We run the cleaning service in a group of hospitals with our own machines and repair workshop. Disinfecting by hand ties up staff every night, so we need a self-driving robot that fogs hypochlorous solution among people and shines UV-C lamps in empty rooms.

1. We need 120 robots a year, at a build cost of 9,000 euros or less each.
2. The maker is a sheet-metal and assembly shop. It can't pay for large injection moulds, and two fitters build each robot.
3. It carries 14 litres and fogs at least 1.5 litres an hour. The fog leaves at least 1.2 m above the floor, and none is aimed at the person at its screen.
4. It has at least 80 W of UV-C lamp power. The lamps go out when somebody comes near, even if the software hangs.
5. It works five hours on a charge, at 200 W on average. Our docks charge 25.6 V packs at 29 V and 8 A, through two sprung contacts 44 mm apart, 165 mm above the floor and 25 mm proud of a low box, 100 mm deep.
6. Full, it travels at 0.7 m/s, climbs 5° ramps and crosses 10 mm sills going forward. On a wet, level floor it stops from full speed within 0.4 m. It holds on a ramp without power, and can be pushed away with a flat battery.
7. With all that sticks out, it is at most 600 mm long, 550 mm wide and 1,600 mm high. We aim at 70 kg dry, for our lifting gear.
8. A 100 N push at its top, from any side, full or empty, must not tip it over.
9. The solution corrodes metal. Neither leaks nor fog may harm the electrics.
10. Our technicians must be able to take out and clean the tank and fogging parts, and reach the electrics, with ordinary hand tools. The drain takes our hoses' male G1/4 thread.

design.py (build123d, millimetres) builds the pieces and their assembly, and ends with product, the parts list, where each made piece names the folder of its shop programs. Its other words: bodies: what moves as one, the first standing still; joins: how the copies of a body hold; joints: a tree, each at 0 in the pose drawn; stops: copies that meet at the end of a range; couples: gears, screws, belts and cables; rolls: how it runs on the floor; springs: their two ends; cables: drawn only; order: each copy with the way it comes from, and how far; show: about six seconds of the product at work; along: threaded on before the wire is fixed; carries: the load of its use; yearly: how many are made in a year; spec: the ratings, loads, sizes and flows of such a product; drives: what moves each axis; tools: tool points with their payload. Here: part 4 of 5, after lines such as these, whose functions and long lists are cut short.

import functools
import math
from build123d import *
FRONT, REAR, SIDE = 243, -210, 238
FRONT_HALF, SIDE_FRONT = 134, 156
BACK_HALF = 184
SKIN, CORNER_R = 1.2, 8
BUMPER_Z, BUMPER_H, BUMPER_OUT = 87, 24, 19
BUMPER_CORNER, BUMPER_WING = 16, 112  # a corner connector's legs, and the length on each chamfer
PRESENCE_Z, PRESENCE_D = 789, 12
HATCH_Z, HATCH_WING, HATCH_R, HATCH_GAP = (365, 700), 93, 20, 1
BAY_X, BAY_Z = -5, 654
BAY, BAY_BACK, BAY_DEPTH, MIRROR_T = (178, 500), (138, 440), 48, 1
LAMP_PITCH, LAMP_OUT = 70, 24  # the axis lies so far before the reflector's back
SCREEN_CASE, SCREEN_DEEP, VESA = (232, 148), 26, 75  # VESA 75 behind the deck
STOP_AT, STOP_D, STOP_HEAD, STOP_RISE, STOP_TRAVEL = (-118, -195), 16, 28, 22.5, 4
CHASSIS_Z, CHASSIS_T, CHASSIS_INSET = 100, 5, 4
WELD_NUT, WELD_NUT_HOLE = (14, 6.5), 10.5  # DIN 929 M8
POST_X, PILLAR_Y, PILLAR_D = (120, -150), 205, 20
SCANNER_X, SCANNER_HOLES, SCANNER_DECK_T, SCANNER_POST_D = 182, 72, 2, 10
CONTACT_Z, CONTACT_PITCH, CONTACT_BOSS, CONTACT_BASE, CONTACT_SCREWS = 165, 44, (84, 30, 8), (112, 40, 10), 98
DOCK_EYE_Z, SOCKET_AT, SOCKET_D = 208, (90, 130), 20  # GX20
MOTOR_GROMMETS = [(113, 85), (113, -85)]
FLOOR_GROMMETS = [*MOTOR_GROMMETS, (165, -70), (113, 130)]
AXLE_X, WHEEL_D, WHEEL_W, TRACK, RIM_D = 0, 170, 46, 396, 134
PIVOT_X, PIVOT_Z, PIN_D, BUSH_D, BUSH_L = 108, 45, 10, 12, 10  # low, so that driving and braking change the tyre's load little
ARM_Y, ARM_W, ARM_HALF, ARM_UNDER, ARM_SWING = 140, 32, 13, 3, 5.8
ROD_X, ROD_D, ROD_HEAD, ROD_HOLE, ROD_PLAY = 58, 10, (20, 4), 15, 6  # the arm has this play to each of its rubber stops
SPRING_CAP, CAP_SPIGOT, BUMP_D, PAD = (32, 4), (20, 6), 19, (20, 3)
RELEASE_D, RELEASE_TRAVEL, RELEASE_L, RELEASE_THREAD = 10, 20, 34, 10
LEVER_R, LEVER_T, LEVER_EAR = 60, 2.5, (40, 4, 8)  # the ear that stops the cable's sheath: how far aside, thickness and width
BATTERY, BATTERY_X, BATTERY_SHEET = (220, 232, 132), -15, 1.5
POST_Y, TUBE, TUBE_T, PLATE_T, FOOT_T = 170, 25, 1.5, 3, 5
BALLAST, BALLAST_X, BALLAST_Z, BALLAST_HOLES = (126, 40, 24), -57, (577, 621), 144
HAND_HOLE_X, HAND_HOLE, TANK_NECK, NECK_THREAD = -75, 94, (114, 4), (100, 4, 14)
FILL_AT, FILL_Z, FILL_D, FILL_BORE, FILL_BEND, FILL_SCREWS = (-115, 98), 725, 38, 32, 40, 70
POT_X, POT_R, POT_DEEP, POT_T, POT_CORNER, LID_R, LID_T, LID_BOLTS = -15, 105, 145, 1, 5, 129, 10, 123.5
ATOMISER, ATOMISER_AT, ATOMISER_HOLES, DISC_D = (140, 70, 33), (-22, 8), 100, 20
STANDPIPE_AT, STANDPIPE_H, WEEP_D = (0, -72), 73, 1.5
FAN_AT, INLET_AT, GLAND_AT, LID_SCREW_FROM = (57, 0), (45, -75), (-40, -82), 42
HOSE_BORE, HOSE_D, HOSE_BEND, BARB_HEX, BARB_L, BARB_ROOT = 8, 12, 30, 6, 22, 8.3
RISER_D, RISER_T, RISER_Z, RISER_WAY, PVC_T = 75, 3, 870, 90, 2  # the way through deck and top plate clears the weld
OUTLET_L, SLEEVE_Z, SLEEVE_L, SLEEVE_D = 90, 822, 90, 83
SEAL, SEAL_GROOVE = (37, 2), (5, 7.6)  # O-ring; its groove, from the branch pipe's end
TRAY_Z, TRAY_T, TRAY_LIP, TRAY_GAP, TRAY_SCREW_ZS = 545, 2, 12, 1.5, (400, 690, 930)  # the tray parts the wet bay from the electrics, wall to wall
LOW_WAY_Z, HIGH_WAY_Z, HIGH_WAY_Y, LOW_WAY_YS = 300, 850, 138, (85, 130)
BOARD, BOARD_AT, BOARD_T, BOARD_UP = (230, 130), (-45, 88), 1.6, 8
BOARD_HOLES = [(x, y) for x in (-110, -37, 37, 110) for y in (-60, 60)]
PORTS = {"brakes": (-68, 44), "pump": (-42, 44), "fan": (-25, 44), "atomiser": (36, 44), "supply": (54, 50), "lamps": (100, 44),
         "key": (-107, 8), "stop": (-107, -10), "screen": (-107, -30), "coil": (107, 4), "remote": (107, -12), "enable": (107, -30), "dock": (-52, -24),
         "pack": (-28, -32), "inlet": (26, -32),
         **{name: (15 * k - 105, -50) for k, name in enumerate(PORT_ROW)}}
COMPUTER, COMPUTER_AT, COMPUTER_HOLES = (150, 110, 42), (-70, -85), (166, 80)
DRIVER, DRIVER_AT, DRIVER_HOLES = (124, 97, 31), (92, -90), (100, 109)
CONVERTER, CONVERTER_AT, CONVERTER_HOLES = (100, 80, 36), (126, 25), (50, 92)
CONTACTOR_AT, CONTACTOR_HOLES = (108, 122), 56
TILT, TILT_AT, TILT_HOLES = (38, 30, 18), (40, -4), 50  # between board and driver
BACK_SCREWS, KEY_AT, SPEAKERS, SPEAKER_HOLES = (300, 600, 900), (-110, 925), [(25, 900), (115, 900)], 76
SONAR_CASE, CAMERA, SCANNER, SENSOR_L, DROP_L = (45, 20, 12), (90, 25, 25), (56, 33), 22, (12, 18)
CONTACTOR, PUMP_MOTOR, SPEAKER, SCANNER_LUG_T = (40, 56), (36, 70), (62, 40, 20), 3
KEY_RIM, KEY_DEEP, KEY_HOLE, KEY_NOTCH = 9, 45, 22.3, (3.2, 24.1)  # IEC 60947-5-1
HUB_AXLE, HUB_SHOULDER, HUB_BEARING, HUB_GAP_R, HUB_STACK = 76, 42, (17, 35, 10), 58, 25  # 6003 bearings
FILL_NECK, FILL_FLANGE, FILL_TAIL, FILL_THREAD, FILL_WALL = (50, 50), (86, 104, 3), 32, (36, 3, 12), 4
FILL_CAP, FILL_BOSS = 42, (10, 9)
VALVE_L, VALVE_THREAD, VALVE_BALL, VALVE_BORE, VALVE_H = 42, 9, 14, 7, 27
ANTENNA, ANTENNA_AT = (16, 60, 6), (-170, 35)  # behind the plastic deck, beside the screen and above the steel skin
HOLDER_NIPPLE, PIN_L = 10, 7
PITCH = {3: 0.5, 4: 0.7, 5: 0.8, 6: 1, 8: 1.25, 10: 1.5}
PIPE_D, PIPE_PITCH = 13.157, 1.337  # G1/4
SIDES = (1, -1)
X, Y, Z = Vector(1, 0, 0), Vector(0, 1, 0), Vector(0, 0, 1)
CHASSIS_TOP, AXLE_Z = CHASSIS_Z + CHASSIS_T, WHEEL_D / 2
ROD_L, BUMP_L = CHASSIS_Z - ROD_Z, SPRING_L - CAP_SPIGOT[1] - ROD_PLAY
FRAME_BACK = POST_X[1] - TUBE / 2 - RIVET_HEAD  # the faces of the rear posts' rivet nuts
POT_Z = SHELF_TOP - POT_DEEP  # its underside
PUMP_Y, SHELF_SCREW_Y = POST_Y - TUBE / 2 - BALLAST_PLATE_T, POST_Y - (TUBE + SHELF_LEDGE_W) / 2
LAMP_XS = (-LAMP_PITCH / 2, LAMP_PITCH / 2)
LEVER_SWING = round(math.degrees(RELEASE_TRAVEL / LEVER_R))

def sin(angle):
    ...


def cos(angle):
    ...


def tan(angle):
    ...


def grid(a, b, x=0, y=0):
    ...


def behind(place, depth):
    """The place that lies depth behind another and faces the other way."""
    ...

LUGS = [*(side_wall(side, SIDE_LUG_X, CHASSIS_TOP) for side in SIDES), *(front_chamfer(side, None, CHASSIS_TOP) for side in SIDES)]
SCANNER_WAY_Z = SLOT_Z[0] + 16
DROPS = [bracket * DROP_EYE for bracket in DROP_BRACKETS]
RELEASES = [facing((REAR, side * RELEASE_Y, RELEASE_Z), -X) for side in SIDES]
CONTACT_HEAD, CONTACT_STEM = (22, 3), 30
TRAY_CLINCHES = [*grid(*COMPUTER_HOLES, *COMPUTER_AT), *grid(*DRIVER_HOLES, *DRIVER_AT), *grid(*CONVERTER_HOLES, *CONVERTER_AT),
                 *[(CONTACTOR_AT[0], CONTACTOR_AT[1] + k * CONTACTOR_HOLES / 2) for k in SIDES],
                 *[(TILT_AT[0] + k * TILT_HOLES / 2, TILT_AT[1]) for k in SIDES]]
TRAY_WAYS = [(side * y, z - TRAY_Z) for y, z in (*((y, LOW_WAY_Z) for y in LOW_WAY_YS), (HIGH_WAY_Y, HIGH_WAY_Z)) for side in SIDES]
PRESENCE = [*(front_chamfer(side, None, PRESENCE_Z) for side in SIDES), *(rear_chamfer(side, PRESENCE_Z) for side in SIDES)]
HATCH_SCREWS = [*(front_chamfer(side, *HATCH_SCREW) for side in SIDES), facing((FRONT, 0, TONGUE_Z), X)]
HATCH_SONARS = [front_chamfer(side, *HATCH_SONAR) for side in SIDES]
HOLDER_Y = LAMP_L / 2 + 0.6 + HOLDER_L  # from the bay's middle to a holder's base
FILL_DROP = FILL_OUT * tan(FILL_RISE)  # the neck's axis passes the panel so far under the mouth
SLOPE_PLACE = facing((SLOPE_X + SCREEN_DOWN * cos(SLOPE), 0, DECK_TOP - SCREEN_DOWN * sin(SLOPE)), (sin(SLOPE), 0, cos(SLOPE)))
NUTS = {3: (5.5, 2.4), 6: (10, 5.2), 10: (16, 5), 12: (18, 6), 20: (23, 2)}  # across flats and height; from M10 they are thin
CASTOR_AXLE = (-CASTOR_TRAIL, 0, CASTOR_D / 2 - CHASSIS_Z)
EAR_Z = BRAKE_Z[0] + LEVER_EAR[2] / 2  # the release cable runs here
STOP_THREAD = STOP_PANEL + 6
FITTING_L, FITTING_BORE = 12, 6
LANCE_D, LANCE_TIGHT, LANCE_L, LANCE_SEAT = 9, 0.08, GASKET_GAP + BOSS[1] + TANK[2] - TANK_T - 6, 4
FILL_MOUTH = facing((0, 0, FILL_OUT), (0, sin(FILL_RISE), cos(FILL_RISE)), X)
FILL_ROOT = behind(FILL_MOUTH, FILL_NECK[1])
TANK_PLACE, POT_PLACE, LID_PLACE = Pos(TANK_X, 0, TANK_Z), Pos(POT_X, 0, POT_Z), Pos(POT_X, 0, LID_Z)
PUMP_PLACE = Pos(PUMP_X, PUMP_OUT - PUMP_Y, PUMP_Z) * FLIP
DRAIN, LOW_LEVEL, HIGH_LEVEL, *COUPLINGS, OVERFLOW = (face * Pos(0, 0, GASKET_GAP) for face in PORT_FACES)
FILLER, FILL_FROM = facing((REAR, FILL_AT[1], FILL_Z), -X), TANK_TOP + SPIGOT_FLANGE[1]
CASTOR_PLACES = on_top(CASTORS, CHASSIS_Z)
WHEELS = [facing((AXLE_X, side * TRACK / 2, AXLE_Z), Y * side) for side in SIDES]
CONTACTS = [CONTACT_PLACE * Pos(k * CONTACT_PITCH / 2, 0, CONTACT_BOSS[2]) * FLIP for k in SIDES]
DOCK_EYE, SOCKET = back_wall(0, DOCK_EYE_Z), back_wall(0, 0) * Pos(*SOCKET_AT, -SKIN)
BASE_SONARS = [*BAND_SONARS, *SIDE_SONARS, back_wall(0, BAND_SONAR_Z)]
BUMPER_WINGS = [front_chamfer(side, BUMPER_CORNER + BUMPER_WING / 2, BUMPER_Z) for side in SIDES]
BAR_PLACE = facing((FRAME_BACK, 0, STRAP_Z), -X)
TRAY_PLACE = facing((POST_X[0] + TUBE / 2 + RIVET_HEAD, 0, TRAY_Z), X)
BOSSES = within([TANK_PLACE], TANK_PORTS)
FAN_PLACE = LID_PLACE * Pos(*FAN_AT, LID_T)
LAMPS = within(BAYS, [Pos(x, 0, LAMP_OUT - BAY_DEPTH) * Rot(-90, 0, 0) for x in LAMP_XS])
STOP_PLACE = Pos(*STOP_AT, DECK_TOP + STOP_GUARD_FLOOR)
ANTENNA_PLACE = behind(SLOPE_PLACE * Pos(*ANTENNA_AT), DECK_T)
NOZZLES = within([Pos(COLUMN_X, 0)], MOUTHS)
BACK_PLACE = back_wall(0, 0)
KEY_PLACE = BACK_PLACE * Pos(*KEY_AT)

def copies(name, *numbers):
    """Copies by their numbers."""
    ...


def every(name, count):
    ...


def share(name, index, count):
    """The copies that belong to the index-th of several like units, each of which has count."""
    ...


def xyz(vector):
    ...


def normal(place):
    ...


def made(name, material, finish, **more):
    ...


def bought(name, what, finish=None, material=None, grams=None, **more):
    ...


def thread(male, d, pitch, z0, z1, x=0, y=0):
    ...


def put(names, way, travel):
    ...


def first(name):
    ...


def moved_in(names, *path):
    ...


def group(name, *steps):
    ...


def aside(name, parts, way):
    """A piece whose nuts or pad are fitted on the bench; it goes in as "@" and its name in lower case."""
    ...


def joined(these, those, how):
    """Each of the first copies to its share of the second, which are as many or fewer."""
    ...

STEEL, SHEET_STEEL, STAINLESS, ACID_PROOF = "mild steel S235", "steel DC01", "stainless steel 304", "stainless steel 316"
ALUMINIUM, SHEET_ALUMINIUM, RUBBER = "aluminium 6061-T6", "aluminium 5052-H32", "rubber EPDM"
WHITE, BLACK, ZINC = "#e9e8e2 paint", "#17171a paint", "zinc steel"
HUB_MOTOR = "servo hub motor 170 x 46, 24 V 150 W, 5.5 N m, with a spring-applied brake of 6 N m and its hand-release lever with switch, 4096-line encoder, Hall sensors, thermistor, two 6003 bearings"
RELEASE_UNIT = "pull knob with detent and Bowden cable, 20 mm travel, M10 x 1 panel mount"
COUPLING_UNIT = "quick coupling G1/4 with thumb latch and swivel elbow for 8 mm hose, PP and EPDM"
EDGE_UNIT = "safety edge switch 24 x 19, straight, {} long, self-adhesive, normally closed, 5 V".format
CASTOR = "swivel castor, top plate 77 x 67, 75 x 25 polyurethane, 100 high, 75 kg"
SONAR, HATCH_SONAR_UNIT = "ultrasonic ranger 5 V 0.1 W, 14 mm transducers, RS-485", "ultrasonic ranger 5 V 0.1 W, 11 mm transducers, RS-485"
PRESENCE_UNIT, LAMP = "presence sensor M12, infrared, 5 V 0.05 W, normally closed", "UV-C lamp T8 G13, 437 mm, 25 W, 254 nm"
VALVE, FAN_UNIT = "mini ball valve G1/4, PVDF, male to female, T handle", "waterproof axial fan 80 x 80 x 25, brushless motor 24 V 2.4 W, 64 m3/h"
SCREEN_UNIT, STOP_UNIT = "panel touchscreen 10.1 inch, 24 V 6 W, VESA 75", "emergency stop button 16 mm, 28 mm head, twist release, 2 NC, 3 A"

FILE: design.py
KEY_UNIT, FILLER_UNIT = "panel key switch 22 mm, 3 positions, the last with spring return, 2 NO, 10 A", "angled tank filler 38 mm, 50 degrees, PP, with vented cap"
DOCK_UNIT, SOCKET_UNIT = "infrared docking receiver M12, left and right zone, 5 V 0.05 W, RS-485", "charger inlet GX20, 4 pins, 10 A"
NECK_UNIT = "weld-in tank neck 90 mm with sealed screw lid, HDPE"
PIPE_THREAD = [thread(True, PIPE_D, PIPE_PITCH, 0, -FITTING_L)]
# Screws go into metal with medium thread locker, but the thumb screws and the column's, beside PVC and ABS, go in dry; into the chamber lid they go with sealant
# The ring terminal between each contact nut and its terminal nut is left out
SCREWS = {
    "ISO4762 M5x10": ["Battery screw"], "ISO4762 M5x14": ["Post screw"],
    "ISO4762 M5x20": ["Column screw"], "ISO4762 M6x16": ["Fork screw"], "ISO4762 M6x20": ["Axle screw", "Rod screw"], "ISO4762 M8x16": ["Castor screw"],
    "ISO4762 M8x20": ["Pillar screw"], "ISO4762 M8x25": ["Frame screw"], "ISO7380 M3x6": ["Board screw", "Speaker screw"], "ISO7380 M3x8": ["Scanner screw", "Guard screw"],
    "ISO7380 M4x6": ["Skirt back screw", "Hatch screw", "Back screw"], "ISO7380 M4x8": ["Pump screw", "Ballast screw", "Unit screw"],
    "ISO7380 M4x10": ["Contact block screw", "Filler screw", "Filter screw", "Screen screw"], "ISO7380 M5x8": ["Lug screw"], "ISO7380 M5x16": ["Tray screw"],
    "ISO7380 M5x60": ["Stay screw"], "ISO4032 M3": ["Bay nut"], "ISO4032 M6": ["Contact nut", "Terminal nut"], "ISO4035 M10x1": ["Holder nut", "Release nut"], "ISO4035 M12x1": ["Drop sensor nut", "Presence sensor nut", "Dock receiver nut"],
    "CLINCH M3": ["Scanner clinch nut"], "CLINCH M4": ["Skirt clinch nut", "Shelf clinch nut", "Ledge clinch nut", "Plate clinch nut", "Tray clinch nut", "Cabinet clinch nut", "Hatch clinch nut", "Filter clinch nut"],
    "STANDOFF M3x8": ["Board standoff", "Speaker standoff"], "DIN6799 8": ["Pivot clip"], "GLAND M12": ["Cable gland"], f"ORING {SEAL[0]}x{SEAL[1]}": ["Nozzle seal"]}
RIVET_NUT = dict(what="blind rivet nut M5, flat head, sheet 0.5-3, steel", finish=ZINC, material=ZINC, grams=2, threads=[thread(False, 5, PITCH[5], -6.5, -12)])

PIECES = [
    made("Chassis plate", STEEL, BLACK), made("Anti tip foot", STEEL, BLACK), made("Swing arm", ALUMINIUM, "aluminium"), made("Axle cap", STEEL, ZINC), made("Pivot fork", ALUMINIUM, "aluminium"),
    made("Pivot pin", STAINLESS, "stainless"), made("Guide rod", STAINLESS, "stainless"), made("Spring cap", ALUMINIUM, "aluminium"),
    made("Suspension spring", "spring steel", "blackened steel"), made("Rebound pad", RUBBER, "black rubber"), made("Pillar", ALUMINIUM, "aluminium"), made("Scanner post", ALUMINIUM, "aluminium"),
    made("Battery tray", SHEET_STEEL, ZINC), made("Battery clamp", STEEL, ZINC), *(made(name, SHEET_STEEL, BLACK) for name in ("Skirt", "Skirt lug", "Skirt back")),
    made("Contact block", "acetal (POM)", "black plastic"), made("Charging contact", "brass C360", "nickel"), made("Scanner deck", SHEET_STEEL, BLACK), made("Floor plate", SHEET_ALUMINIUM, BLACK),
    made("Drop bracket", SHEET_ALUMINIUM, BLACK), made("Cabinet stay", ALUMINIUM, "aluminium"),
    *(made(name, STEEL, "grey paint") for name in ("Frame foot", "Front post", "Rear post", "Side rail", "Cross rail", "Shelf", "Shelf ledge", "Top plate", "Ballast plate")),
    made("Electronics tray", SHEET_ALUMINIUM, "aluminium"), made("Control board", "FR4", "green plastic"),
    *(made(name, "HDPE", "white plastic") for name in ("Tank", "Tank boss", "Tank spigot")), *(made(name, "HDPE", "black plastic") for name in ("Riser", "Branch pipe", "Air duct")),
    made("Tank strap", SHEET_STEEL, "grey paint"), made("Tank bar", SHEET_STEEL, ZINC), *(made(name, ACID_PROOF, "stainless") for name in ("Mist pot", "Standpipe", "Baffle")),
    *(made(name, RUBBER, "black rubber") for name in ("Atomiser gasket", "Port gasket")), *(made(name, "foam", "black rubber") for name in ("Lid gasket", "Intake gasket", "Screen gasket", "Foam pad")),
    *(made(name, "PVC", "grey plastic") for name in ("Chamber lid", "Lid outlet", "Drip tray", "Tank runner", "Spill pipe")),
    *(made(name, SHEET_STEEL, WHITE) for name in ("Cabinet", "Hatch", "Hatch ledge", "Hatch tongue", "Back panel")),
    made("Bay frame", STAINLESS, "chrome"), made("Reflector", STAINLESS, "chrome"), made("Lamp bracket", STAINLESS, "stainless"),
    *(made(name, STAINLESS, "stainless") for name in ("End hoop", "Middle hoop", "Guard rod")),
    made("Deck", "ABS", "#101013 plastic"), made("Screen clamp", STEEL, ZINC), made("Stop guard", "PA12", "#e8891c paint"), made("Plinth", "ABS", "#101013 plastic"),
    made("Column", "HDPE", "#e9e8e2 plastic"), made("Nozzle", "ABS", "#151517 plastic"),
    *(bought(name, what) for what, names in SCREWS.items() for name in names),
    bought("Tray rivet nut", **RIVET_NUT), bought("Post rivet nut", **RIVET_NUT), bought("Deck spacer", "round spacer M5 x 3, plain, outside 8, stainless", "stainless", STAINLESS, 0.7),
    bought("Column rivet nut", "closed-end rivet nut M5 for plastics, knurled, sealed 13 mm head, stainless A4", "stainless", ACID_PROOF, 3.5, threads=[thread(False, 5, PITCH[5], -6.5, -16)]),
    bought("Baffle screw", "ISO7380 M4x10", "stainless", ACID_PROOF), bought("Atomiser screw", "ISO7380 M5x10", "stainless", ACID_PROOF), bought("Fan screw", "ISO4762 M4x35", "stainless", ACID_PROOF),
    bought("Bracket clinch nut", "CLINCH M3", "stainless", "stainless steel 17-4PH"),  # the hardened kind, for stainless sheet
    bought("Hem screw", "ISO7380 M3x6", "stainless", STAINLESS), bought("Scanner deck screw", "ISO7380 M5x10", "stainless", STAINLESS),
    *(bought(name, f"knurled thumb screw DIN 464 M{d} x {long}, stainless", "stainless", STAINLESS, grams, threads=[thread(True, d, PITCH[d], 0, -long)])
      for name, d, long, grams in (("Shelf screw", 4, 10, 8.5), ("Lid screw", 4, 16, 9), ("Tank bar screw", 5, 16, 16))),
    bought("Foot cap", "push-on end cap for 20 x 8 flat bar, non-marking", "black rubber", "rubber", 2),
    bought("Release body", RELEASE_UNIT, "nickel", "brass", 14, threads=[thread(True, RELEASE_D, 1, 0, -RELEASE_THREAD)]), bought("Release knob", RELEASE_UNIT, "red plastic", "pa6", 5),
    bought("Castor nut", "hexagon weld nut M8, DIN 929, plain steel", BLACK, STEEL, 6, threads=[thread(False, 8, PITCH[8], WELD_NUT[1], -0.9)]),
    bought("Bay stud", "weld stud M3 x 10, ISO 13918 PT, stainless A2", "stainless", STAINLESS, 0.5, threads=[thread(True, 3, PITCH[3], 2, 10)]),
    bought("Pivot bush", "flanged plain bush 10 x 12 x 10, flange 18, plastic", "dark grey plastic", "filled pa6 with solid lubricant", 0.7),
    bought("Bump sleeve", f"rubber hollow spring {BUMP_D} x {ROD_D} x {BUMP_L}", "black rubber", "rubber", 7),
    bought("Motor grommet", "snap bush for an 18 mm hole, 5 mm panel, nylon", "black plastic", "pa6", 1, flexible=True),
    bought("Floor grommet", "snap bush for a 32 mm hole, 3 mm panel, nylon", "black plastic", "pa6", 2, flexible=True),
    bought("Tray grommet", "snap bush for a 32 mm hole, 2 mm panel, nylon", "black plastic", "pa6", 2, flexible=True),
    bought("Scanner grommet", "snap bush for a 16 mm hole, 2 mm panel, nylon", "black plastic", "pa6", 0.7, flexible=True),
    bought("Castor plate", CASTOR, ZINC, ZINC, 153), bought("Castor fork", CASTOR, ZINC, ZINC, 195), bought("Castor wheel", CASTOR, "grey", "rubber", 90),
    bought("Hub motor axle", HUB_MOTOR, "steel", "steel", 125), bought("Hub motor stator", HUB_MOTOR, "copper", "electrical steel M400-50A", 1150), bought("Hub motor encoder", HUB_MOTOR, "green plastic", "FR4", 8),
    bought("Hub bearing inner ring", HUB_MOTOR, "steel", "steel", 12), bought("Hub bearing outer ring", HUB_MOTOR, "steel", "steel", 27), bought("Hub motor magnets", HUB_MOTOR, "nickel", "magnet NdFeB", 210),
    bought("Hub brake magnet", HUB_MOTOR, "steel", "steel", 550), bought("Hub brake lever", HUB_MOTOR, "steel", "steel", 26), bought("Hub brake disc", HUB_MOTOR, "steel", "steel", 90),
    bought("Hub motor flux ring", HUB_MOTOR, "steel", "steel", 470), bought("Hub motor rotor", HUB_MOTOR, "aluminium", "aluminium", 215),
    bought("Hub motor cover", HUB_MOTOR, "aluminium", "aluminium", 130), bought("Tyre", HUB_MOTOR, "black rubber", "rubber", 450),
    bought("Battery", "LiFePO4 battery pack 25.6 V 50 Ah, with handle, protection board with RS-485 and a charger-present output, thermistor, two outlets with a 40 A and a 20 A fuse, and two charge ports that are dead until they sense the charger",
           "#24448c plastic", "ABS", 11300),
    bought("Converter", "DC-DC converter, 18 to 36 V in, 24 V 15 A out, remote on input", "aluminium", "aluminium", 450),
    bought("Tilt switch", "inclination switch, damped, 5 V 0.1 W, an output for each way, on while it leans less than 2.5 degrees that way", "black plastic", "ABS", 30),
    bought("Servo driver", "two-channel servo driver 20 to 55 V, 15 A a channel, 30 A peak, CAN, brake terminals, an enable input for each direction, a full-speed input, a crawl input for each direction with a 5 V feed, and an inhibit input for each brake lever", "blackened steel", "aluminium", 450),
    bought("Contactor", "DC contactor 50 A, coil 24 V 2 W", "black plastic", "pa6", 170),
    bought("Computer", "fanless computer 24 V 15 W, with Wi-Fi, CAN, RS-485, audio amplifier and inertial sensor", "dark grey paint", "aluminium", 850),
    bought("Antenna", "Wi-Fi antenna 2.4 and 5 GHz, 2 dBi, self-adhesive, with 1 m of RG174 and an RP-SMA plug", "black plastic", "ABS", 8),
    bought("Ballast", "electronic ballast 24 V, 28 W input, for one T8 tube, potted", "aluminium", "aluminium", 140),
    bought("Laser scanner", "laser scanner 10 m, 5 V 2 W, USB, with a switching output for one guarded field", "black plastic", "polycarbonate", 110),
    bought("Depth camera", "depth camera 5 V 2 W, USB", "#2a2c30 plastic", "aluminium", 72),
    bought("Base sonar", SONAR, "black plastic", "ABS", 9), bought("Base sonar horn", SONAR, "aluminium", "aluminium", 0.6), bought("Base sonar mesh", SONAR, "black plastic", "ABS", 0.2),
    bought("Hatch sonar", HATCH_SONAR_UNIT, "black plastic", "ABS", 9), bought("Hatch sonar horn", HATCH_SONAR_UNIT, "black plastic", "ABS", 0.4),
    bought("Presence sensor", PRESENCE_UNIT, "black plastic", "ABS", 5, threads=[thread(True, PRESENCE_D, 1, 0, -SENSOR_L)]), bought("Presence lens", PRESENCE_UNIT, "white plastic", "HDPE", 0.1),
    bought("Drop sensor", "optical distance sensor M12, time of flight to 1 m, 5 V 0.1 W, on while it sees the floor", "nickel", "brass", 15, threads=[thread(True, 12, 1, DROP_L[0], -DROP_L[1])]),
    bought("Dock receiver", DOCK_UNIT, "black plastic", "ABS", 5, threads=[thread(True, PRESENCE_D, 1, 0, -SENSOR_L)]), bought("Dock receiver lens", DOCK_UNIT, "black plastic", "polycarbonate", 0.1),
    bought("Charging socket", SOCKET_UNIT, "nickel", "zinc alloy", 19, threads=[thread(True, SOCKET_D, 1, 0, 13)]),
    bought("Charging socket nut", "panel nut M20 x 1", "nickel", "brass", 2.4, threads=[thread(False, SOCKET_D, 1, 0, NUTS[SOCKET_D][1])]),
    bought("Front bumper", EDGE_UNIT(2 * (FRONT_HALF - BUMPER_CORNER)), "black rubber", RUBBER, 67), bought("Bumper wing", EDGE_UNIT(BUMPER_WING), "black rubber", RUBBER, 32),
    bought("Bumper corner", "plug-in corner connector for a 24 x 19 safety edge, 140 degrees, self-adhesive", "black rubber", RUBBER, 11),
    bought("Rear bumper", EDGE_UNIT(2 * BACK_HALF), "black rubber", RUBBER, 105),
    bought("Screen", SCREEN_UNIT, "#f0f0ee plastic", "ABS", 780, threads=[thread(False, 4, PITCH[4], -SCREEN_DEEP, 8 - SCREEN_DEEP, x, y) for x, y in grid(VESA, VESA)]),
    bought("Screen glass", SCREEN_UNIT, "#3d5468 plastic", "glass", 80),
    bought("Lamp tube", LAMP, "clear", "quartz glass", 70), bought("Lamp cap", LAMP, "aluminium", "aluminium", 5),
    bought("Lamp holder", "lamp holder G13, rotary lock, stainless sleeve, M10 x 1 nipple", "stainless", "ceramic", 55, threads=[thread(True, 10, 1, 0, -HOLDER_NIPPLE)]),
    bought("Stop button body", STOP_UNIT, "black plastic", "pa6", 10, threads=[thread(True, STOP_D, 1, 0, -STOP_THREAD)]), bought("Stop button head", STOP_UNIT, "#b3170f plastic", "pa6", 6),
    bought("Stop button nut", "panel ring nut M16 x 1", "grey plastic", "pa6", 1.5, threads=[thread(False, STOP_D, 1, 0, 4)]),
    bought("Key switch", KEY_UNIT, "black plastic", "pa6", 30, threads=[thread(True, 22, 1.5, 0, -16)]), bought("Key barrel", KEY_UNIT, "chrome", "zinc alloy", 14),
    bought("Key switch nut", "panel ring nut M22 x 1.5", "grey plastic", "pa6", 2.5, threads=[thread(False, 22, 1.5, 0, 4)]),
    bought("Speaker", "boxed loudspeaker 8 ohm 3 W", "black plastic", "ABS", 45),
    bought("Hose fitting", "swivel elbow hose fitting G1/4, hose 8 mm, PP", "white plastic", "PP", 6, threads=PIPE_THREAD),
    bought("Coupling body", COUPLING_UNIT, "white plastic", "PP", 6, threads=PIPE_THREAD), bought("Coupling elbow", COUPLING_UNIT, "white plastic", "PP", 4),
    bought("Suction lance", "suction lance 9 x 6 with strainer, PP", "white plastic", "PP", 9),
    bought("Level switch", "float switch G1/4, PP, reed contact 5 V", "white plastic", "PP", 12, threads=PIPE_THREAD),
    bought("Drain valve", VALVE, "white plastic", "PVDF", 18, threads=[thread(True, PIPE_D, PIPE_PITCH, 0, -VALVE_THREAD), thread(False, PIPE_D, PIPE_PITCH, VALVE_L - VALVE_THREAD, VALVE_L - 2 * VALVE_THREAD)]),
    bought("Drain handle", VALVE, "red plastic", "PVDF", 4),
    bought("Pump", "diaphragm pump 24 V 6 W, 0.5 L/min, PP and EPDM", "black plastic", "PP", 210),
    bought("Atomiser", "submersible ultrasonic atomiser 24 V 110 W, six 20 mm discs, 1.8 L/h, with dry-run cut-out", "stainless", ACID_PROOF, 750,
           threads=[thread(False, 5, PITCH[5], 0, 10, k * ATOMISER_HOLES / 2) for k in SIDES]),
    bought("Fan frame", FAN_UNIT, "black plastic", "pbt, glass-filled", 60), bought("Fan rotor", FAN_UNIT, "dark grey plastic", "pbt, glass-filled", 30),
    bought("Fan filter", "filter guard for an 80 mm fan", "black plastic", "ABS", 14), bought("Duct plug", "blanking plug for a 10 mm hole, LDPE", "black plastic", "LDPE", 0.3, flexible=True),
    bought("Filler neck", FILLER_UNIT, "black plastic", "PP", 80, threads=[
        {"male": False, "d": FILL_THREAD[0], "pitch": FILL_THREAD[1], "from": xyz(FILL_MOUTH.position), "to": xyz(behind(FILL_MOUTH, FILL_THREAD[2] - 1).position)},
        *(thread(False, 4, PITCH[4], 0, -FILL_BOSS[1], k * FILL_SCREWS / 2, -FILL_DROP) for k in SIDES)]),
    bought("Filler cap", FILLER_UNIT, "black plastic", "PP", 14, threads=[thread(True, *FILL_THREAD[:2], 0, 3 - FILL_THREAD[2])]),
    bought("Tank neck", NECK_UNIT, "white plastic", "HDPE", 36, threads=[thread(True, *NECK_THREAD[:2], TANK_NECK[1], TANK_NECK[1] + NECK_THREAD[2])]),
    bought("Tank lid", NECK_UNIT, "black plastic", "HDPE", 41, threads=[thread(False, *NECK_THREAD[:2], 2 - NECK_THREAD[2], 0)]),
    *(bought(name, "silicone hose 8 x 12", "white rubber", "silicone rubber", grams, flexible=True, tube=HOSE_D) for name, grams in (("Suction hose", 20), ("Delivery hose", 12), ("Return hose", 7))),
    bought("Filler hose", "EPDM elbow hose 38 x 46", "black rubber", RUBBER, 100, flexible=True), bought("Riser sleeve", "EPDM coupling hose 75 x 83, 90 long", "black rubber", RUBBER, 110, flexible=True),
    *(bought(name, f"worm-drive hose clip {span}, stainless", "stainless", STAINLESS, grams, flexible=True) for name, span, grams in (("Hose clip", "10-16", 2.5), ("Filler hose clip", "32-50", 12), ("Sleeve clip", "70-90", 18)))]

HANDS = list(zip((1, 2), SIDES, ("left", "right")))
CASTOR_NAMES = list(enumerate(("front left", "front right", "rear left", "rear right"), 1))


def stator_parts(n):
    return [f"Hub motor axle-{n}", f"Hub motor stator-{n}", f"Hub motor encoder-{n}", f"Hub brake magnet-{n}", *share("Hub bearing inner ring", n, 2)]


def wheel_parts(n):
    return [f"Hub motor rotor-{n}", f"Hub motor cover-{n}", f"Hub motor magnets-{n}", f"Hub motor flux ring-{n}", f"Hub brake disc-{n}", f"Tyre-{n}", *share("Hub bearing outer ring", n, 2)]


def sonar_parts(n):
    return [f"Base sonar-{n}", *share("Base sonar horn", n, 2), *share("Base sonar mesh", n, 2)]


BODIES = {"body": ["Chassis plate-1"], "stop head": ["Stop button head-1"], "drain handle": ["Drain handle-1"], "fan rotor": ["Fan rotor-1"], "key barrel": ["Key barrel-1"], "filler cap": ["Filler cap-1"]}
JOINTS = [
    {"name": "stop", "type": "slide", "on": "body", "moves": "stop head", "at": xyz(STOP_PLACE.position), "axis": [0, 0, -1], "range": [0, STOP_TRAVEL], "holds_by": ["Stop button body-1", "Stop button head-1"]},
    {"name": "drain", "type": "hinge", "on": "body", "moves": "drain handle", "at": xyz((DRAIN * Pos(0, 0, VALVE_L / 2 - VALVE_THREAD)).position), "axis": [0, 0, 1], "range": [0, 90], "holds_by": ["Drain valve-1", "Drain handle-1"]},
    {"name": "key", "type": "hinge", "on": "body", "moves": "key barrel", "at": xyz(KEY_PLACE.position), "axis": [1, 0, 0], "range": [-90, 0], "holds_by": ["Key switch-1", "Key barrel-1"]},
    {"name": "filler cap", "type": "screw", "on": "body", "moves": "filler cap", "at": xyz((FILLER * FILL_MOUTH).position), "axis": xyz(normal(FILLER * FILL_MOUTH)), "pitch": FILL_THREAD[1], "range": [0, 1080], "comes_out": True},
    {"name": "fan", "type": "hinge", "on": "body", "moves": "fan rotor", "at": xyz(FAN_PLACE.position), "axis": [0, 0, 1]}]
for n, side, hand in HANDS:
    BODIES[f"{hand} arm"] = [f"Swing arm-{n}", f"Axle cap-{n}", *share("Axle screw", n, 2), *share("Pivot bush", n, 2), *stator_parts(n)]
    BODIES |= {f"{hand} wheel": wheel_parts(n), f"{hand} brake lever": [f"Hub brake lever-{n}"], f"{hand} release knob": [f"Release knob-{n}"]}
    JOINTS += [{"name": f"{hand} arm", "type": "hinge", "on": "body", "moves": f"{hand} arm", "at": [PIVOT_X, side * ARM_Y, PIVOT_Z], "axis": [0, 1, 0], "range": [-ARM_SWING, ARM_SWING]},
               {"name": f"{hand} wheel", "type": "hinge", "on": f"{hand} arm", "moves": f"{hand} wheel", "at": [AXLE_X, side * TRACK / 2, AXLE_Z], "axis": [0, 1, 0]},
               {"name": f"{hand} brake lever", "type": "hinge", "on": f"{hand} arm", "moves": f"{hand} brake lever", "at": [AXLE_X, side * TRACK / 2, AXLE_Z], "axis": [0, -1, 0], "range": [0, LEVER_SWING]},
               {"name": f"{hand} release", "type": "slide", "on": "body", "moves": f"{hand} release knob", "at": xyz(RELEASES[n - 1].position), "axis": [-1, 0, 0], "range": [0, RELEASE_TRAVEL],
                "holds_by": [f"Release body-{n}", f"Release knob-{n}"]}]
for n, corner in CASTOR_NAMES:
    BODIES |= {f"{corner} fork": [f"Castor fork-{n}"], f"{corner} castor": [f"Castor wheel-{n}"]}
    JOINTS += [{"name": f"{corner} swivel", "type": "hinge", "on": "body", "moves": f"{corner} fork", "at": xyz(CASTOR_PLACES[n - 1].position), "axis": [0, 0, 1]},
               {"name": f"{corner} castor", "type": "hinge", "on": f"{corner} fork", "moves": f"{corner} castor", "at": xyz(CASTOR_PLACES[n - 1].position + CASTOR_AXLE), "axis": [0, 1, 0]}]

POSTS = [*every("Front post", 2), *every("Rear post", 2)]
PLATE_NUT_SETS = (every("Plate clinch nut", 4), copies("Plate clinch nut", *range(5, 11)))
HOSE_ENDS = [f"{name} hose-1" for name in ("Suction", "Return", "Delivery", "Return", "Suction", "Delivery")]
FRONT_EDGE = ["Front bumper-1", *every("Bumper corner", 2), *every("Bumper wing", 2)]
# The tank's bosses and neck are spin-welded, the pipes welded with hot gas, and lugs, ledges, tongue and brackets spot-welded. Hoses and rubber stops are stretched on, not pressed
JOINS = [
    *joined(every("Castor nut", 16) + every("Anti tip foot", 8), "Chassis plate-1", "weld"), *joined(every("Foot cap", 8), every("Anti tip foot", 8), "press"),
    ["Foam pad-1", "Battery clamp-1", "glue"], *joined(copies("Foam pad", 2, 3), "Tank bar-1", "glue"),
    *joined(every("Scanner clinch nut", 2), "Scanner deck-1", "press"), *joined(every("Shelf clinch nut", 6), "Shelf-1", "press"), *joined(every("Bracket clinch nut", 16), every("Lamp bracket", 4), "press"),
    *(join for n, nuts in enumerate(PLATE_NUT_SETS, 1) for join in joined(nuts, f"Ballast plate-{n}", "press")), *joined(every("Hatch clinch nut", 3), [*every("Hatch ledge", 2), "Hatch tongue-1"], "press"),
    *joined(every("Pivot bush", 4), every("Swing arm", 2), "press"), *joined(every("Pivot clip", 2), every("Pivot pin", 2), "snap"), *joined(every("Bump sleeve", 2), every("Guide rod", 2), "press"),
    *joined(every("Rebound pad", 2), every("Guide rod", 2), "press"), *joined(every("Skirt lug", 4), "Skirt-1", "weld"), *joined(every("Skirt clinch nut", 4), "Skirt-1", "press"),
    *joined(every("Base sonar", 5), "Skirt-1", "glue"), *joined(["Base sonar-6", "Rear bumper-1"], "Skirt back-1", "glue"), *joined(FRONT_EDGE, "Skirt-1", "glue"),
    *joined(every("Motor grommet", 2), "Chassis plate-1", "snap"), *joined(every("Floor grommet", 4), "Floor plate-1", "snap"), ["Scanner grommet-1", "Scanner deck-1", "snap"],
    *joined(every("Drop bracket", 4), "Floor plate-1", "weld"), *joined(POSTS, every("Frame foot", 4), "weld"),
    *(join for pair_of in (POSTS[:2], POSTS[2:]) for rails in ((1, 2), (3, 4)) for join in joined(copies("Side rail", *rails), pair_of, "weld")),
    *joined(POSTS, copies("Cross rail", 3, 1), "weld"), *joined(copies("Side rail", 1, 2), "Cross rail-2", "weld"),
    *joined(copies("Side rail", 3, 4), every("Shelf ledge", 2), "weld"), *joined(every("Ledge clinch nut", 2), every("Shelf ledge", 2), "press"),
    *joined(copies("Side rail", 1, 2) + copies("Cross rail", 1, 2), "Top plate-1", "weld"),
    *joined(POSTS[:2], every("Ballast plate", 2), "weld"), *joined(POSTS[2:], every("Ballast plate", 2), "weld"), *joined(every("Tray rivet nut", 6), POSTS[:2], "crimp"),
    *joined(POSTS[2:], "Tank strap-1", "weld"), *joined(every("Post rivet nut", 4), 2 * POSTS[2:], "crimp"),
    *joined(["Floor plate-1", *every("Tank runner", 2)], "Drip tray-1", "glue"), ["Spill pipe-1", "Drip tray-1", "weld"],
    *joined([*every("Tank boss", 5), "Tank spigot-1", "Tank neck-1"], "Tank-1", "weld"), ["Standpipe-1", "Mist pot-1", "weld"], ["Lid outlet-1", "Chamber lid-1", "glue"],
    *joined(every("Hose clip", 6), HOSE_ENDS, "clamp"), *joined([*every("Coupling elbow", 3), "Hose fitting-1", "Pump-1", "Pump-1"], HOSE_ENDS, "press"),
    *joined(every("Filler hose clip", 2), "Filler hose-1", "clamp"), *joined(every("Sleeve clip", 2), "Riser sleeve-1", "clamp"), ["Lid outlet-1", "Riser sleeve-1", "press"],
    ["Suction lance-1", "Coupling body-1", "press"], *joined(["Tank spigot-1", "Filler neck-1"], "Filler hose-1", "press"),
    *joined(every("Tray clinch nut", len(TRAY_CLINCHES)) + every("Board standoff", len(BOARD_HOLES)), "Electronics tray-1", "press"), *joined(every("Tray grommet", len(TRAY_WAYS)), "Electronics tray-1", "snap"),
    *joined(every("Cabinet clinch nut", 6), "Cabinet-1", "press"), *joined(every("Hatch ledge", 2), "Cabinet-1", "weld"), *joined(every("Bay stud", 12), every("Bay frame", 2), "weld"),
    *joined(every("Lamp bracket", 4), every("Reflector", 2), "weld"),
    *(join for n in range(1, 5) for hoop in (*share("End hoop", n, 2), f"Middle hoop-{n}") for join in joined(share("Guard rod", n, 2), hoop, "weld")),
    ["Hatch tongue-1", "Hatch-1", "weld"], *joined([*every("Hatch sonar", 2), "Depth camera-1"], "Hatch-1", "glue"), *joined(every("Speaker standoff", 4) + every("Filter clinch nut", 4), "Back panel-1", "press"),
    ["Intake gasket-1", "Back panel-1", "glue"], *joined(every("Duct plug", 4), "Air duct-1", "snap"),
    *joined(["Plinth-1", "Screen gasket-1", "Antenna-1"], "Deck-1", "glue"), ["Screen glass-1", "Screen-1", "glue"], *joined(every("Column rivet nut", 4), "Column-1", "crimp"),
    *joined(["Riser-1", *every("Branch pipe", 3)], "Column-1", "weld"), *(join for name in ("Branch pipe", "Nozzle") for join in joined(every("Nozzle seal", 3), every(name, 3), "press"))]


def suspension_steps(n, side):
    out = Y * side
    arm = group(f"arm {n}", first(f"Swing arm-{n}"), *(put(bush, Y * k, 20) for bush, k in zip(share("Pivot bush", n, 2), SIDES)))
    return [*(put(f"{name}-{n}", -Z, 70) for name in ("Spring cap", "Bump sleeve", "Suspension spring")), arm, put(f"@arm {n}", -Z, 70), put(f"Pivot pin-{n}", -out, 70), put(f"Pivot clip-{n}", -Z, 30),
            group(f"rod {n}", first(f"Guide rod-{n}"), put(f"Rebound pad-{n}", Z, 80)), put(f"@rod {n}", -Z, 80), put(f"Rod screw-{n}", Z, 25), put([*stator_parts(n), *wheel_parts(n), f"Hub brake lever-{n}"], out, 110)]


def drop_steps(n, place):
    rear, front = share("Drop sensor nut", n, 2)
    return [put(rear, -Plane(place).y_dir, 30), put(f"Drop sensor-{n}", normal(place), 35), put(front, normal(place), 20)]


def bay_steps(n, side):
    out = Y * side
    holders = [step for k, way in ((2 * n - 1, Z), (2 * n, -Z)) for step in (moved_in(share("Lamp holder", k, 2), way * -12, out * 70), put(share("Holder nut", k, 2), way, 15))]
    brackets = [step for k in (2 * n - 1, 2 * n) for step in (aside(f"Lamp bracket-{k}", share("Bracket clinch nut", k, 4), -out), put(f"@lamp bracket-{k}", -out, 60))]
    return [group(f"bay frame {n}", first(f"Bay frame-{n}"), put(share("Bay stud", n, 6), -out, 15)), put(f"@bay frame {n}", out, 20),
            group(f"reflector {n}", first(f"Reflector-{n}"), *brackets, *holders), put(f"@reflector {n}", -out, 60), put(share("Bay nut", n, 6), -out, 15)]


def lamp_steps(n, place):
    out = Y * math.copysign(1, place.position.Y)
    guard = group(f"guard {n}", first(f"Middle hoop-{n}"), put(share("Guard rod", n, 2), Z, 420), *(put(hoop, Z * k, 20) for hoop, k in zip(share("End hoop", n, 2), SIDES)))
    lamp = put([f"Lamp tube-{n}", *share("Lamp cap", n, 2)], out, 60) | {"turn": {"at": xyz(place.position), "axis": [0, 0, 1], "angle": 90}}
    return [lamp, guard, put(f"@guard {n}", out, 60), put(share("Guard screw", n, 4), out, 60)]


def coupling_step(n):
    return put([f"Coupling body-{n}", f"Coupling elbow-{n}"], Z, 20)


def hose_step(name):
    return {"put": [name], "in_place": "threaded"}


SLOPE_OUT = normal(SLOPE_PLACE)
ORDER = [
    first("Chassis plate-1"), put(every("Castor nut", 16), Z, 10), put(every("Anti tip foot", 8), -Z, 15), put(every("Foot cap", 8), -Z, 15), put(every("Motor grommet", 2), Z, 15),
    *(put([f"Castor plate-{n}", f"Castor fork-{n}", f"Castor wheel-{n}"], -Z, 30) for n, _ in CASTOR_NAMES),
    *(moved_in(every("Castor screw", 16)[k::2], Z * -20, Y * (10 * side), Z * -CHASSIS_Z) for k, side in enumerate(SIDES)),
    put(every("Pivot fork", 2), -Z, 20), put(every("Fork screw", 4), Z, 20),

    *(step for n, side, _ in HANDS for step in suspension_steps(n, side)), put(every("Axle cap", 2), Z, 20), put(every("Axle screw", 4), Z, 25),
    put("Battery tray-1", Z, 130), put("Battery-1", Z, 130),
    aside("Battery clamp-1", "Foam pad-1", -Z), put("@battery clamp-1", Z, 140), put("Battery clamp-2", Z, 140), put(every("Battery screw", 4), Z, 140),
    put(every("Pillar", 4), Z, 20), put(every("Pillar screw", 4), -Z, 25),
    group("skirt", first("Skirt-1"), put(every("Skirt clinch nut", 4), X, 10), *(put(f"Skirt lug-{n}", -normal(place), 20) for n, place in enumerate(LUGS, 1)),
          *(put(sonar_parts(n), -normal(BASE_SONARS[n - 1]), 15) for n in (4, 5)), put("Front bumper-1", X, 30),
          *(step for n, side, _ in HANDS for step in (put(f"Bumper corner-{n}", Y * side, 30), put(f"Bumper wing-{n}", Plane(BUMPER_WINGS[n - 1]).x_dir * side, 30)))),
    put("@skirt", Z, 230), put(every("Lug screw", 4), Z, 20), *(put([f"Release body-{n}", f"Release knob-{n}"], -X, 45) for n in (1, 2)), put(every("Release nut", 2), X, 40),
    put(every("Scanner post", 4), Z, 160), put(every("Post screw", 4), -Z, 20),
    group("scanner", first("Scanner deck-1"), put(every("Scanner clinch nut", 2), -Z, 10), put("Scanner grommet-1", -X, 15), put("Laser scanner-1", Z, 20), put(every("Scanner screw", 2), Z, 15)),
    put("@scanner", Z, 90), put(every("Scanner deck screw", 4), Z, 20),
    *(put(sonar_parts(n), -normal(BASE_SONARS[n - 1]), 15) for n in (1, 2, 3)),
    group("skirt back", first("Skirt back-1"), put("Contact block-1", X, 20), put(every("Contact block screw", 2), -X, 15), put(every("Charging contact", 2), -X, 30), put(every("Contact nut", 2), X, 15),
          put(every("Terminal nut", 2), X, 15), put(sonar_parts(6), X, 15), put("Rear bumper-1", -X, 20), put(["Dock receiver-1", "Dock receiver lens-1"], -X, 30), put("Dock receiver nut-1", X, 25),
          put("Charging socket-1", X, 20), put("Charging socket nut-1", -X, 20)),
    put("@skirt back", -X, 40), put(every("Skirt back screw", 4), -X, 15),
    group("floor", first("Floor plate-1"), put(every("Drop bracket", 4), -Z, 10), *(step for n, place in enumerate(DROPS, 1) for step in drop_steps(n, place)), put(every("Floor grommet", 4), Z, 15)),
    put("@floor", Z, 45), group("drip tray", first("Drip tray-1"), put("Spill pipe-1", -Z, 10), put(every("Tank runner", 2), Z, 20)), put("@drip tray", Z, 190),
    group("frame", first("Rear post-1"), put("Cross rail-1", -Y, 20), put("Rear post-2", -Y, 20), put("Tank strap-1", X, 20), put(every("Side rail", 4), X, 20), put(every("Front post", 2), X, 20),
          put("Cross rail-3", X, 40), put("Cross rail-2", Z, 40), put(every("Frame foot", 4), -Z, 20), put("Top plate-1", Z, 20),
          *(step for n, side, _ in HANDS for step in (aside(f"Shelf ledge-{n}", f"Ledge clinch nut-{n}", -Z), put(f"@shelf ledge-{n}", -Y * side, 20))),
          *(step for n, side, _ in HANDS for step in (aside(f"Ballast plate-{n}", PLATE_NUT_SETS[n - 1], Y * side), put(f"@ballast plate-{n}", -Y * side, 20))),
          put(every("Tray rivet nut", 6), X, 20), put(every("Post rivet nut", 4), -X, 20)),
    put("@frame", Z, 330), put(every("Frame screw", 4), Z, 30),
    *(step for n, side, _ in HANDS for step in (put(share("Ballast", n, 2), -Y * side, 30), put(share("Ballast screw", n, 4), -Y * side, 40))),
    put("Pump-1", Y, 50), put(every("Pump screw", 2), Y, 15),
    group("electronics", first("Electronics tray-1"), put(every("Tray clinch nut", len(TRAY_CLINCHES)) + every("Board standoff", len(BOARD_HOLES)), -X, 15), put(every("Tray grommet", len(TRAY_WAYS)), X, 15),
          put(["Control board-1", "Computer-1", "Contactor-1", "Servo driver-1", "Converter-1", "Tilt switch-1"], X, 20), put(every("Board screw", len(BOARD_HOLES)) + every("Unit screw", len(TRAY_CLINCHES)), X, 20)),
    moved_in("@electronics", Z * 10, X * 30), put(every("Tray screw", 6), X, 25),
    group("cabinet", first("Cabinet-1"), put(every("Cabinet clinch nut", 6), X, 10),
          *(step for n, place in enumerate(HATCH_SCREWS[:2], 1) for step in (aside(f"Hatch ledge-{n}", f"Hatch clinch nut-{n}", -normal(place)), put(f"@hatch ledge-{n}", -normal(place), 15))),
          *(step for n, side, _ in HANDS for step in bay_steps(n, side)),
          *(step for n, place in enumerate(PRESENCE, 1) for step in (put([f"Presence sensor-{n}", f"Presence lens-{n}"], normal(place), 30), put(f"Presence sensor nut-{n}", -normal(place), 25)))),
    put("@cabinet", Z, 740), *(step for n, side, _ in HANDS for step in (put(share("Hem screw", n, 2), Y * side, 15), put(f"Cabinet stay-{n}", -Y * side, 30))), put(every("Stay screw", 2), -X, 70),
    group("deck", first("Deck-1"), put("Plinth-1", Z, 20), put("Screen gasket-1", SLOPE_OUT, 20), put(["Screen-1", "Screen glass-1"], SLOPE_OUT, 40), put("Screen clamp-1", -SLOPE_OUT, 30),
          put(every("Screen screw", 4), -SLOPE_OUT, 15), put("Antenna-1", -SLOPE_OUT, 15), put("Stop guard-1", Z, 20), put(["Stop button body-1", "Stop button head-1"], Z, 60), put("Stop button nut-1", -Z, 35)),
    put("@deck", Z, 200), put(every("Deck spacer", 4), Z, 45),
    group("column", first("Column-1"), put("Riser-1", -Z, 30), put("Riser sleeve-1", -Z, 50), *(put(f"Branch pipe-{n}", normal(place), 40) for n, place in enumerate(NOZZLES, 1)), put(every("Column rivet nut", 4), -Z, 25),
          *(put(f"{name}-{n}", normal(place), 50) for n, place in enumerate(NOZZLES, 1) for name in ("Nozzle seal", "Nozzle"))),
    put("@column", Z, 240), moved_in(every("Column screw", 4), Z * -55, X * -260),
    # Mist chamber and tank go into the finished robot from the back, as they come out for cleaning
    group("pot", first("Mist pot-1"), put("Standpipe-1", -Z, STANDPIPE_H + 10), put(every("Atomiser gasket", 2), Z, POT_DEEP + 10), put("Atomiser-1", Z, POT_DEEP + 10),
          put("Port gasket-7", -Z, 10), put([*every("Atomiser screw", 2), "Hose fitting-1"], -Z, 20)),
    group("lid", first("Chamber lid-1"), put("Lid outlet-1", Z, 20), put("Baffle-1", -Z, 20), put(every("Baffle screw", 2), -Z, 20), put("Port gasket-6", Z, 10), put("Cable gland-1", Z, 20), coupling_step(3),
          put(["Fan frame-1", "Fan rotor-1"], Z, 20), put("Air duct-1", Z, 20), put(every("Fan screw", 4), Z, 95), put(every("Duct plug", 4), Z, 10)),
    group("chamber", first("Shelf-1"), put(every("Shelf clinch nut", 6), -Z, 10), put("@pot", Z, POT_DEEP + 50), put("Lid gasket-1", Z, 20), put("@lid", Z, 40), put(every("Lid screw", 6), Z, 25)),
    put("@chamber", -X, 360) | {"aside": {"Riser sleeve-1": [0, 0, RISER_Z - SLEEVE_Z]}}, *(moved_in(f"Shelf screw-{n}", Z * 15, Y * (-10 * side), X * -120) for n, side, _ in HANDS),
    {"put": every("Sleeve clip", 2), "in_place": "opened"},
    group("tank", first("Tank-1"), *(put(f"Tank boss-{n}", normal(place), 15) for n, place in enumerate(BOSSES, 1)), put("Tank spigot-1", Z, 15), put(["Tank neck-1", "Tank lid-1"], Z, 15),
          *(put(f"Port gasket-{n}", normal(place), 10) for n, place in enumerate(BOSSES, 1)), put(["Drain valve-1", "Drain handle-1"], -X, 20), put(every("Level switch", 2), -X, 65),
          group("lance", {"put": ["Coupling body-1", "Coupling elbow-1"]}, put("Suction lance-1", -Z, 15)), put("@lance", Z, LANCE_L + 10), coupling_step(2),
          put("Filler hose-1", Z, 35), put(["Filler neck-1", "Filler cap-1"], -normal(FILLER * FILL_ROOT), 45), {"put": every("Filler hose clip", 2), "in_place": "opened"}),
    put("@tank", -X, 300), *map(hose_step, HOSE_ENDS[:3]), {"put": every("Hose clip", 6), "in_place": "opened"},
    aside("Tank bar-1", copies("Foam pad", 2, 3), X), put("@tank bar-1", -X, 80) | {"turn": {"at": xyz(BAR_PLACE.position), "axis": [1, 0, 0], "angle": 40}},
    *(moved_in(f"Tank bar screw-{n}", X * -20, Y * (-30 * side), X * -50) for n, side, _ in HANDS),
    *(step for n, place in enumerate(LAMPS, 1) for step in lamp_steps(n, place)),
    group("back", first("Back panel-1"), put(every("Speaker standoff", 4), -X, 15), put(every("Speaker", 2), X, 20), put(every("Speaker screw", 4), X, 15),
          put([*every("Filter clinch nut", 4), "Intake gasket-1"], X, 15), put("Fan filter-1", -X, 15), put(every("Filter screw", 4), -X, 15),
          put(["Key switch-1", "Key barrel-1"], -X, 55), put("Key switch nut-1", X, 50)),
    put("@back", -X, 60), put(every("Back screw", 6) + every("Filler screw", 2), -X, 15),
    group("hatch", first("Hatch-1"), aside("Hatch tongue-1", "Hatch clinch nut-3", -X), put("@hatch tongue-1", -X, 15), put("Depth camera-1", -X, 15),
          *(put([f"Hatch sonar-{n}", *share("Hatch sonar horn", n, 2)], -normal(place), 15) for n, place in enumerate(HATCH_SONARS, 1))),
    moved_in("@hatch", Vector(sin(15), 0, cos(15)) * 45, X * 90) | {"turn": {"at": [FRONT - SKIN, 0, HATCH_Z[0]], "axis": [0, 1, 0], "angle": 15}},
    *(put(f"Hatch screw-{n}", normal(place), 15) for n, place in enumerate(HATCH_SCREWS, 1))]


# ---------------------------------------------------------------- cables
# Each ends in a keyed plug or a ring terminal and is tied to the frame; plugs and ties are left out

LANE = 186  # before the tray, clear of its units


def cable(d, *corners, finish="black rubber", start="body"):
    """A cable along straights between corners, with bends of three diameters' radius and more."""
    spots = [Vector(corner) for corner in corners]
    ways = [(b - a).normalized() for a, b in zip(spots, spots[1:])]
    through = [[start, xyz(spots[0]), xyz(ways[0])]]
    for spot, before, after in zip(spots[1:], ways, ways[1:]):
        reach = max(3.3 * d * tan(before.get_angle(after) / 2), d)
        through += [["body", xyz(spot - before * reach), xyz(before)], ["body", xyz(spot + after * reach), xyz(after)]]
    return {"d": d, "finish": finish, "through": through + [["body", xyz(spots[-1]), xyz(ways[-1])]]}


def spot(place, x=0, y=0, z=0):
    return (place * Pos(x, y, z)).position


def from_board(port, lane):
    """Out of a socket of the control board, as far as a lane before the tray."""
    plug = spot(TRAY_PLACE, BOARD_AT[0] + PORTS[port][0], BOARD_AT[1] + PORTS[port][1], BOARD_UP + BOARD_T)
    return plug, Vector(lane, plug.Y, plug.Z)


def from_computer(aside, end, z):
    """Out of the computer's upper (1) or lower (-1) end, as far as a height."""
    plug = spot(TRAY_PLACE, COMPUTER_AT[0] + aside, COMPUTER_AT[1] + end * COMPUTER[1] / 2, TRAY_T + COMPUTER[2] - 14)
    return plug, Vector(plug.X, plug.Y, z)


def level(corners, **moves):
    """The corners, then one more for each move along x, y or z."""
    for axis, value in moves.items():
        last = Vector(corners[-1])
        corners = (*corners, Vector(*(value if axis[0] == name else was for name, was in zip("xyz", last))))
    return corners


def through_floor(n, dx, dy, above, below):
    """Down through a grommet of the floor plate."""
    x, y = FLOOR_GROMMETS[n - 1]
    return (x + dx, y + dy, above), (x + dx, y + dy, below)


def into_base(n, dx, dy, below, lane=LANE):
    """From a lane back through a low way of the tray, then down through the floor plate's grommet behind it."""
    turn, end = through_floor(n, dx, dy, LOW_WAY_Z - dx, below)
    return (lane, *turn[1:]), turn, end


def to_base(port, *way):
    return *level(from_board(port, LANE), z=LOW_WAY_Z + 50), *into_base(*way)


def high_way(side, dy, dz):
    """Before a high way of the tray."""
    return Vector(165, side * (HIGH_WAY_Y + dy), HIGH_WAY_Z + dz)


def to_wet_bay(port, *way):
    return *level(from_board(port, 170), z=740), high_way(*way)


def into_driver(y, z):
    """From a height up into the driver's lower end."""
    plug = spot(TRAY_PLACE, y, DRIVER_AT[1] - DRIVER[1] / 2, TRAY_T + DRIVER[2] - 9)
    return Vector(plug.X, y, z), plug


def into_screen(x):
    return spot(SLOPE_PLACE, x, -60, -SCREEN_DEEP - 25), spot(SLOPE_PLACE, x, -60, -SCREEN_DEEP)


def sonar_end(place, end, reach=25):
    """Into one end of a sonar's case."""
    return [spot(place, end * (SONAR_CASE[0] / 2 + run), 0, -SKIN - SONAR_CASE[2] + 4) for run in (reach, 0)]


def sonar_back(place, reach=20):
    return [spot(place, 0, 0, -SKIN - SONAR_CASE[2] - run) for run in (reach, 0)]


def lamp_leads(side):
    """From both holders of a lamp round the rear post to its ballast, where they are plugged in through the back opening."""
    leads = []
    for k, (z, x) in enumerate(zip(BALLAST_Z, LAMP_XS)):
        for end in SIDES:
            holder = Vector(BAY_X + x, side * (SIDE - BAY_DEPTH + LAMP_OUT), BAY_Z + end * (HOLDER_Y + HOLDER_NIPPLE))
            turn = holder.Z + end * (20 + 6 * k)
            corners = level([(BALLAST_X - BALLAST[0] / 2, side * BALLAST_Y, z + 6 * end)], x=FRAME_BACK - 22 - 5 * k, y=side * (POST_Y + 20 + 5 * k), z=turn)
            leads.append(cable(3, *corners, (POST_X[1], holder.Y, turn), (holder.X, holder.Y, turn), holder, finish="white rubber"))
    return leads


def ballast_feed():
    """One feed, looped from ballast to ballast: down the left side, across before the tank, and up the right."""
    front, y, (low, high) = BALLAST_X + BALLAST[0] / 2, BALLAST_Y, BALLAST_Z
    return [cable(4, *level(to_wet_bay("lamps", 1, y - HIGH_WAY_Y, -6), x=100, z=high + 10, x2=front)),
            *(cable(4, *level([(front, side * y, high - 6)], x=front + 25, z=low + 6, x2=front)) for side in SIDES),
            cable(4, *level([(front, y, low - 10)], x=70, y=-y, x2=front))]


def presence_leads(n, side, hand):
    """The front sensor of a side, and in series with it the rear one."""
    front, rear = (spot(PRESENCE[k - 1], z=-SENSOR_L) for k in (n, n + 2))
    return [cable(3, *level(from_board(f"{hand} presence", 190), z=PRESENCE_Z - 30), (160, side * 120, PRESENCE_Z - 30), spot(PRESENCE[n - 1], z=-SENSOR_L - 25), front),
            cable(3, front + Z * 3, spot(PRESENCE[n - 1], 0, 3, -SENSOR_L - 25), *level([high_way(side, 9, 3)], x=-100), (-128, side * 196, HIGH_WAY_Z), (-135, side * 196, PRESENCE_Z), (rear.X + 15, side * 196, PRESENCE_Z), rear)]


def motor_cable(n, side, hand):
    (x, y), low = MOTOR_GROMMETS[n - 1], AXLE_Z - 18
    across = into_driver(100, 360) if side > 0 else [(168, y, 348), *into_driver(80, 348)]
    return cable(7, (AXLE_X, side * (TRACK / 2 - HUB_AXLE), AXLE_Z), (AXLE_X, y - side * 5, AXLE_Z), (AXLE_X + 42, y, low), *into_base(n, 2.2, 0, low, 168)[::-1], *across, start=f"{hand} arm")


def release_cables(n, hand):
    """A Bowden cable's sheath, bowed for the arm's swing, and its wire from the brake's lever to the knob."""
    nipple, end = spot(WHEELS[n - 1], 0, LEVER_R, EAR_Z), spot(RELEASES[n - 1], z=-RELEASE_L)
    ear, back = nipple - X * (LEVER_EAR[0] + LEVER_EAR[1] / 2), xyz(-X)
    run = [[f"{hand} arm", xyz(ear), back], ["body", xyz((ear + end) / 2 + Z * 28), back], ["body", xyz(end), back]]
    return [{"d": 5, "finish": "black rubber", "through": run},
            {"d": 1.5, "finish": "stainless", "through": [[f"{hand} brake lever", xyz(nipple - X * 3), back], *run, [f"{hand} release knob", xyz(end - X * 4), back]]}]


def bumper_lead(port, n, x, z):
    (gx, gy), low = MOTOR_GROMMETS[n - 1], BUMPER_Z - 4
    return cable(3, *to_base(port, n, -4, 0, low), (gx - 40, math.copysign(40, gy), z), (gx - 40, 0, z), (x, 0, z))


def level_lead(port, switch, dz):
    """Along the drip tray's right rim to the tank's rear, where it is unplugged."""
    y, z, end = -LOW_WAY_YS[1], LOW_WAY_Z + dz, spot(switch, z=BARB_HEX + 8)
    return cable(3, *level(from_board(port, LANE), z=LOW_WAY_Z + 50), (LANE, y, z), (100, y, z), *level([(75, -152, z)], x=end.X - 13, z=end.Z, y=0), end)


def drop_leads(n, side, hand):
    """To the front and the rear sensor of a side, close under the floor plate."""
    front, rear = ([spot(DROPS[k - 1], z=-DROP_L[1] - run) for run in (6, 0)] for k in (n, n + 2))
    z = front[0].Z
    return [cable(3, *level(from_board(f"front {hand} drop", LANE), z=300), *through_floor(3, -7, side * 5, 275, 236), (143, side * 104, z), *front),
            cable(3, *to_base(f"rear {hand} drop", n, -9, side * 5, 232), (104, side * 124, 232), (-120, side * 116, z), *rear)]


PACK_REAR, BALLAST_Y = BATTERY_X - BATTERY[0] / 2, PUMP_Y - 9
DRIVER_FACE, CONVERTER_FACE = (spot(TRAY_PLACE, z=TRAY_T + size[2]).X for size in (DRIVER, CONVERTER))
STUDS = [spot(TRAY_PLACE, CONTACTOR_AT[0] + k * CONTACTOR[0] / 4, CONTACTOR_AT[1], TRAY_T + CONTACTOR[1] + 4) for k in SIDES]
COIL = spot(TRAY_PLACE, CONTACTOR_AT[0] - CONTACTOR[0] / 2, CONTACTOR_AT[1], 45)
GLAND = spot(LID_PLACE, *GLAND_AT)
SPEAKER_BACKS = [spot(BACK_PLACE, *at, -SKIN - SPEAKER[2]) for at in SPEAKERS]
PUMP_END = spot(PUMP_PLACE, -12 - PUMP_MOTOR[1])
ANTENNA_TAIL = [spot(ANTENNA_PLACE, 0, -ANTENNA[1] / 2 - run, ANTENNA[2] / 2) for run in (0, 15)]
RED = "red rubber"

CABLES = [
    # Supply, from the pack's rear face round its left side: to the contactor, back from the driver, and to the converter; then contactor to driver, and converter to board
    cable(5, *level([(PACK_REAR, 90, 215)], x=-148, y=135, x2=107, z=LOW_WAY_Z + 6, x3=215), (215, STUDS[0].Y, 380), *level([STUDS[0]], x=215)[::-1], finish=RED),
    cable(5, *level([(PACK_REAR, 90, 200)], x=-148, y=135, x2=119, z=LOW_WAY_Z - 6, x3=158), *into_driver(148, 360)),
    cable(6, *level([(PACK_REAR, 80, 182)], x=-148, y=123, x2=113, z=LOW_WAY_Z, x3=196), *level([(196, 135, 400)], z=550, x=CONVERTER_FACE)),
    cable(5, *level([STUDS[1]], x=215, z=490, x2=DRIVER_FACE), finish=RED),
    cable(6, (CONVERTER_FACE, 86, 600), (202, 86, 600), *from_board("supply", 202)[::-1]),
    # Charging: both contacts, and the socket for a charger's lead
    *(cable(4, spot(contact, z=CONTACT_STEM), spot(contact, z=CONTACT_STEM + 15), (PACK_REAR - 20, side * 45, CONTACT_Z), (PACK_REAR, side * 45, CONTACT_Z), finish=finish)
      for contact, side, finish in zip(CONTACTS, (-1, 1), (RED, "black rubber"))),
    cable(6, *level([spot(SOCKET, -4, 0, -8.5)], x=PACK_REAR)),
    # The pack's RS-485 and charger-present output, and the socket's pilot loop
    cable(4, *to_base("pack", 1, 7, -7, 170), *level([(106, 124, 170)], x=-143, y=70, x2=PACK_REAR)),
    cable(3, *level(to_base("inlet", 2, -3, 9, 190), y=-146, x=-165), *level([spot(SOCKET, 4, 0, -8.5)], x=-175)[::-1]),
    # Drives: phases, Hall sensors, encoder, brake and its lever's switch in one sheath for each motor; CAN from the computer; the brakes' supply and the enable lines from the board; the tilt switch; the scanner's field output
    *(motor_cable(*hand) for hand in HANDS), *(lead for n, _, hand in HANDS for lead in release_cables(n, hand)),
    cable(4, *from_computer(62, -1, 385), *into_driver(52, 385)),
    cable(4, *level(from_board("brakes", 196), z=540, y=82, z2=470, x=DRIVER_FACE)),
    cable(3, *level(from_board("enable", 191), z=560), *level([(191, 70, 530)], z=490, x=DRIVER_FACE)),
    cable(3, *level([spot(TRAY_PLACE, TILT_AT[0] + 12, TILT_AT[1], TRAY_T + TILT[2])], x=180, z=480, x2=DRIVER_FACE)),
    cable(3, *into_driver(120, 345)[::-1], *into_base(1, 7, 7, 228, 155), *level([(113, 40, SCANNER_WAY_Z - 4)], y=0, x=SCANNER_X - SCANNER[0] / 2)),
    # Key, the converter's remote input, stop button and the contactor's coil
    cable(4, *level(to_wet_bay("key", 1, -1, 4), x=-128, z=KEY_AT[1], y=-KEY_AT[0]), spot(KEY_PLACE, z=-KEY_DEEP)),
    cable(3, *from_board("remote", 184), (184, 86, 575), (CONVERTER_FACE, 86, 575)),
    cable(4, *level(to_wet_bay("stop", -1, 2, 9), x=90, z=932, y=STOP_AT[1], x2=STOP_AT[0]), spot(STOP_PLACE, z=-STOP_THREAD - 20)),
    cable(4, *level(from_board("coil", COIL.X), z=COIL.Z), COIL),
    # Lamps, atomiser, pump and fan
    *ballast_feed(), *(lead for side in SIDES for lead in lamp_leads(side)),
    cable(5, *level(to_wet_bay("atomiser", -1, -7, 0), x=GLAND.X, y=GLAND.Y, z=POT_Z + 20, y2=ATOMISER_AT[1] - ATOMISER[1] / 2)),
    cable(4, *level(to_wet_bay("pump", -1, 10, -5), x=100, z=735, x2=PUMP_END.X - 30), PUMP_END - X * 30, PUMP_END),
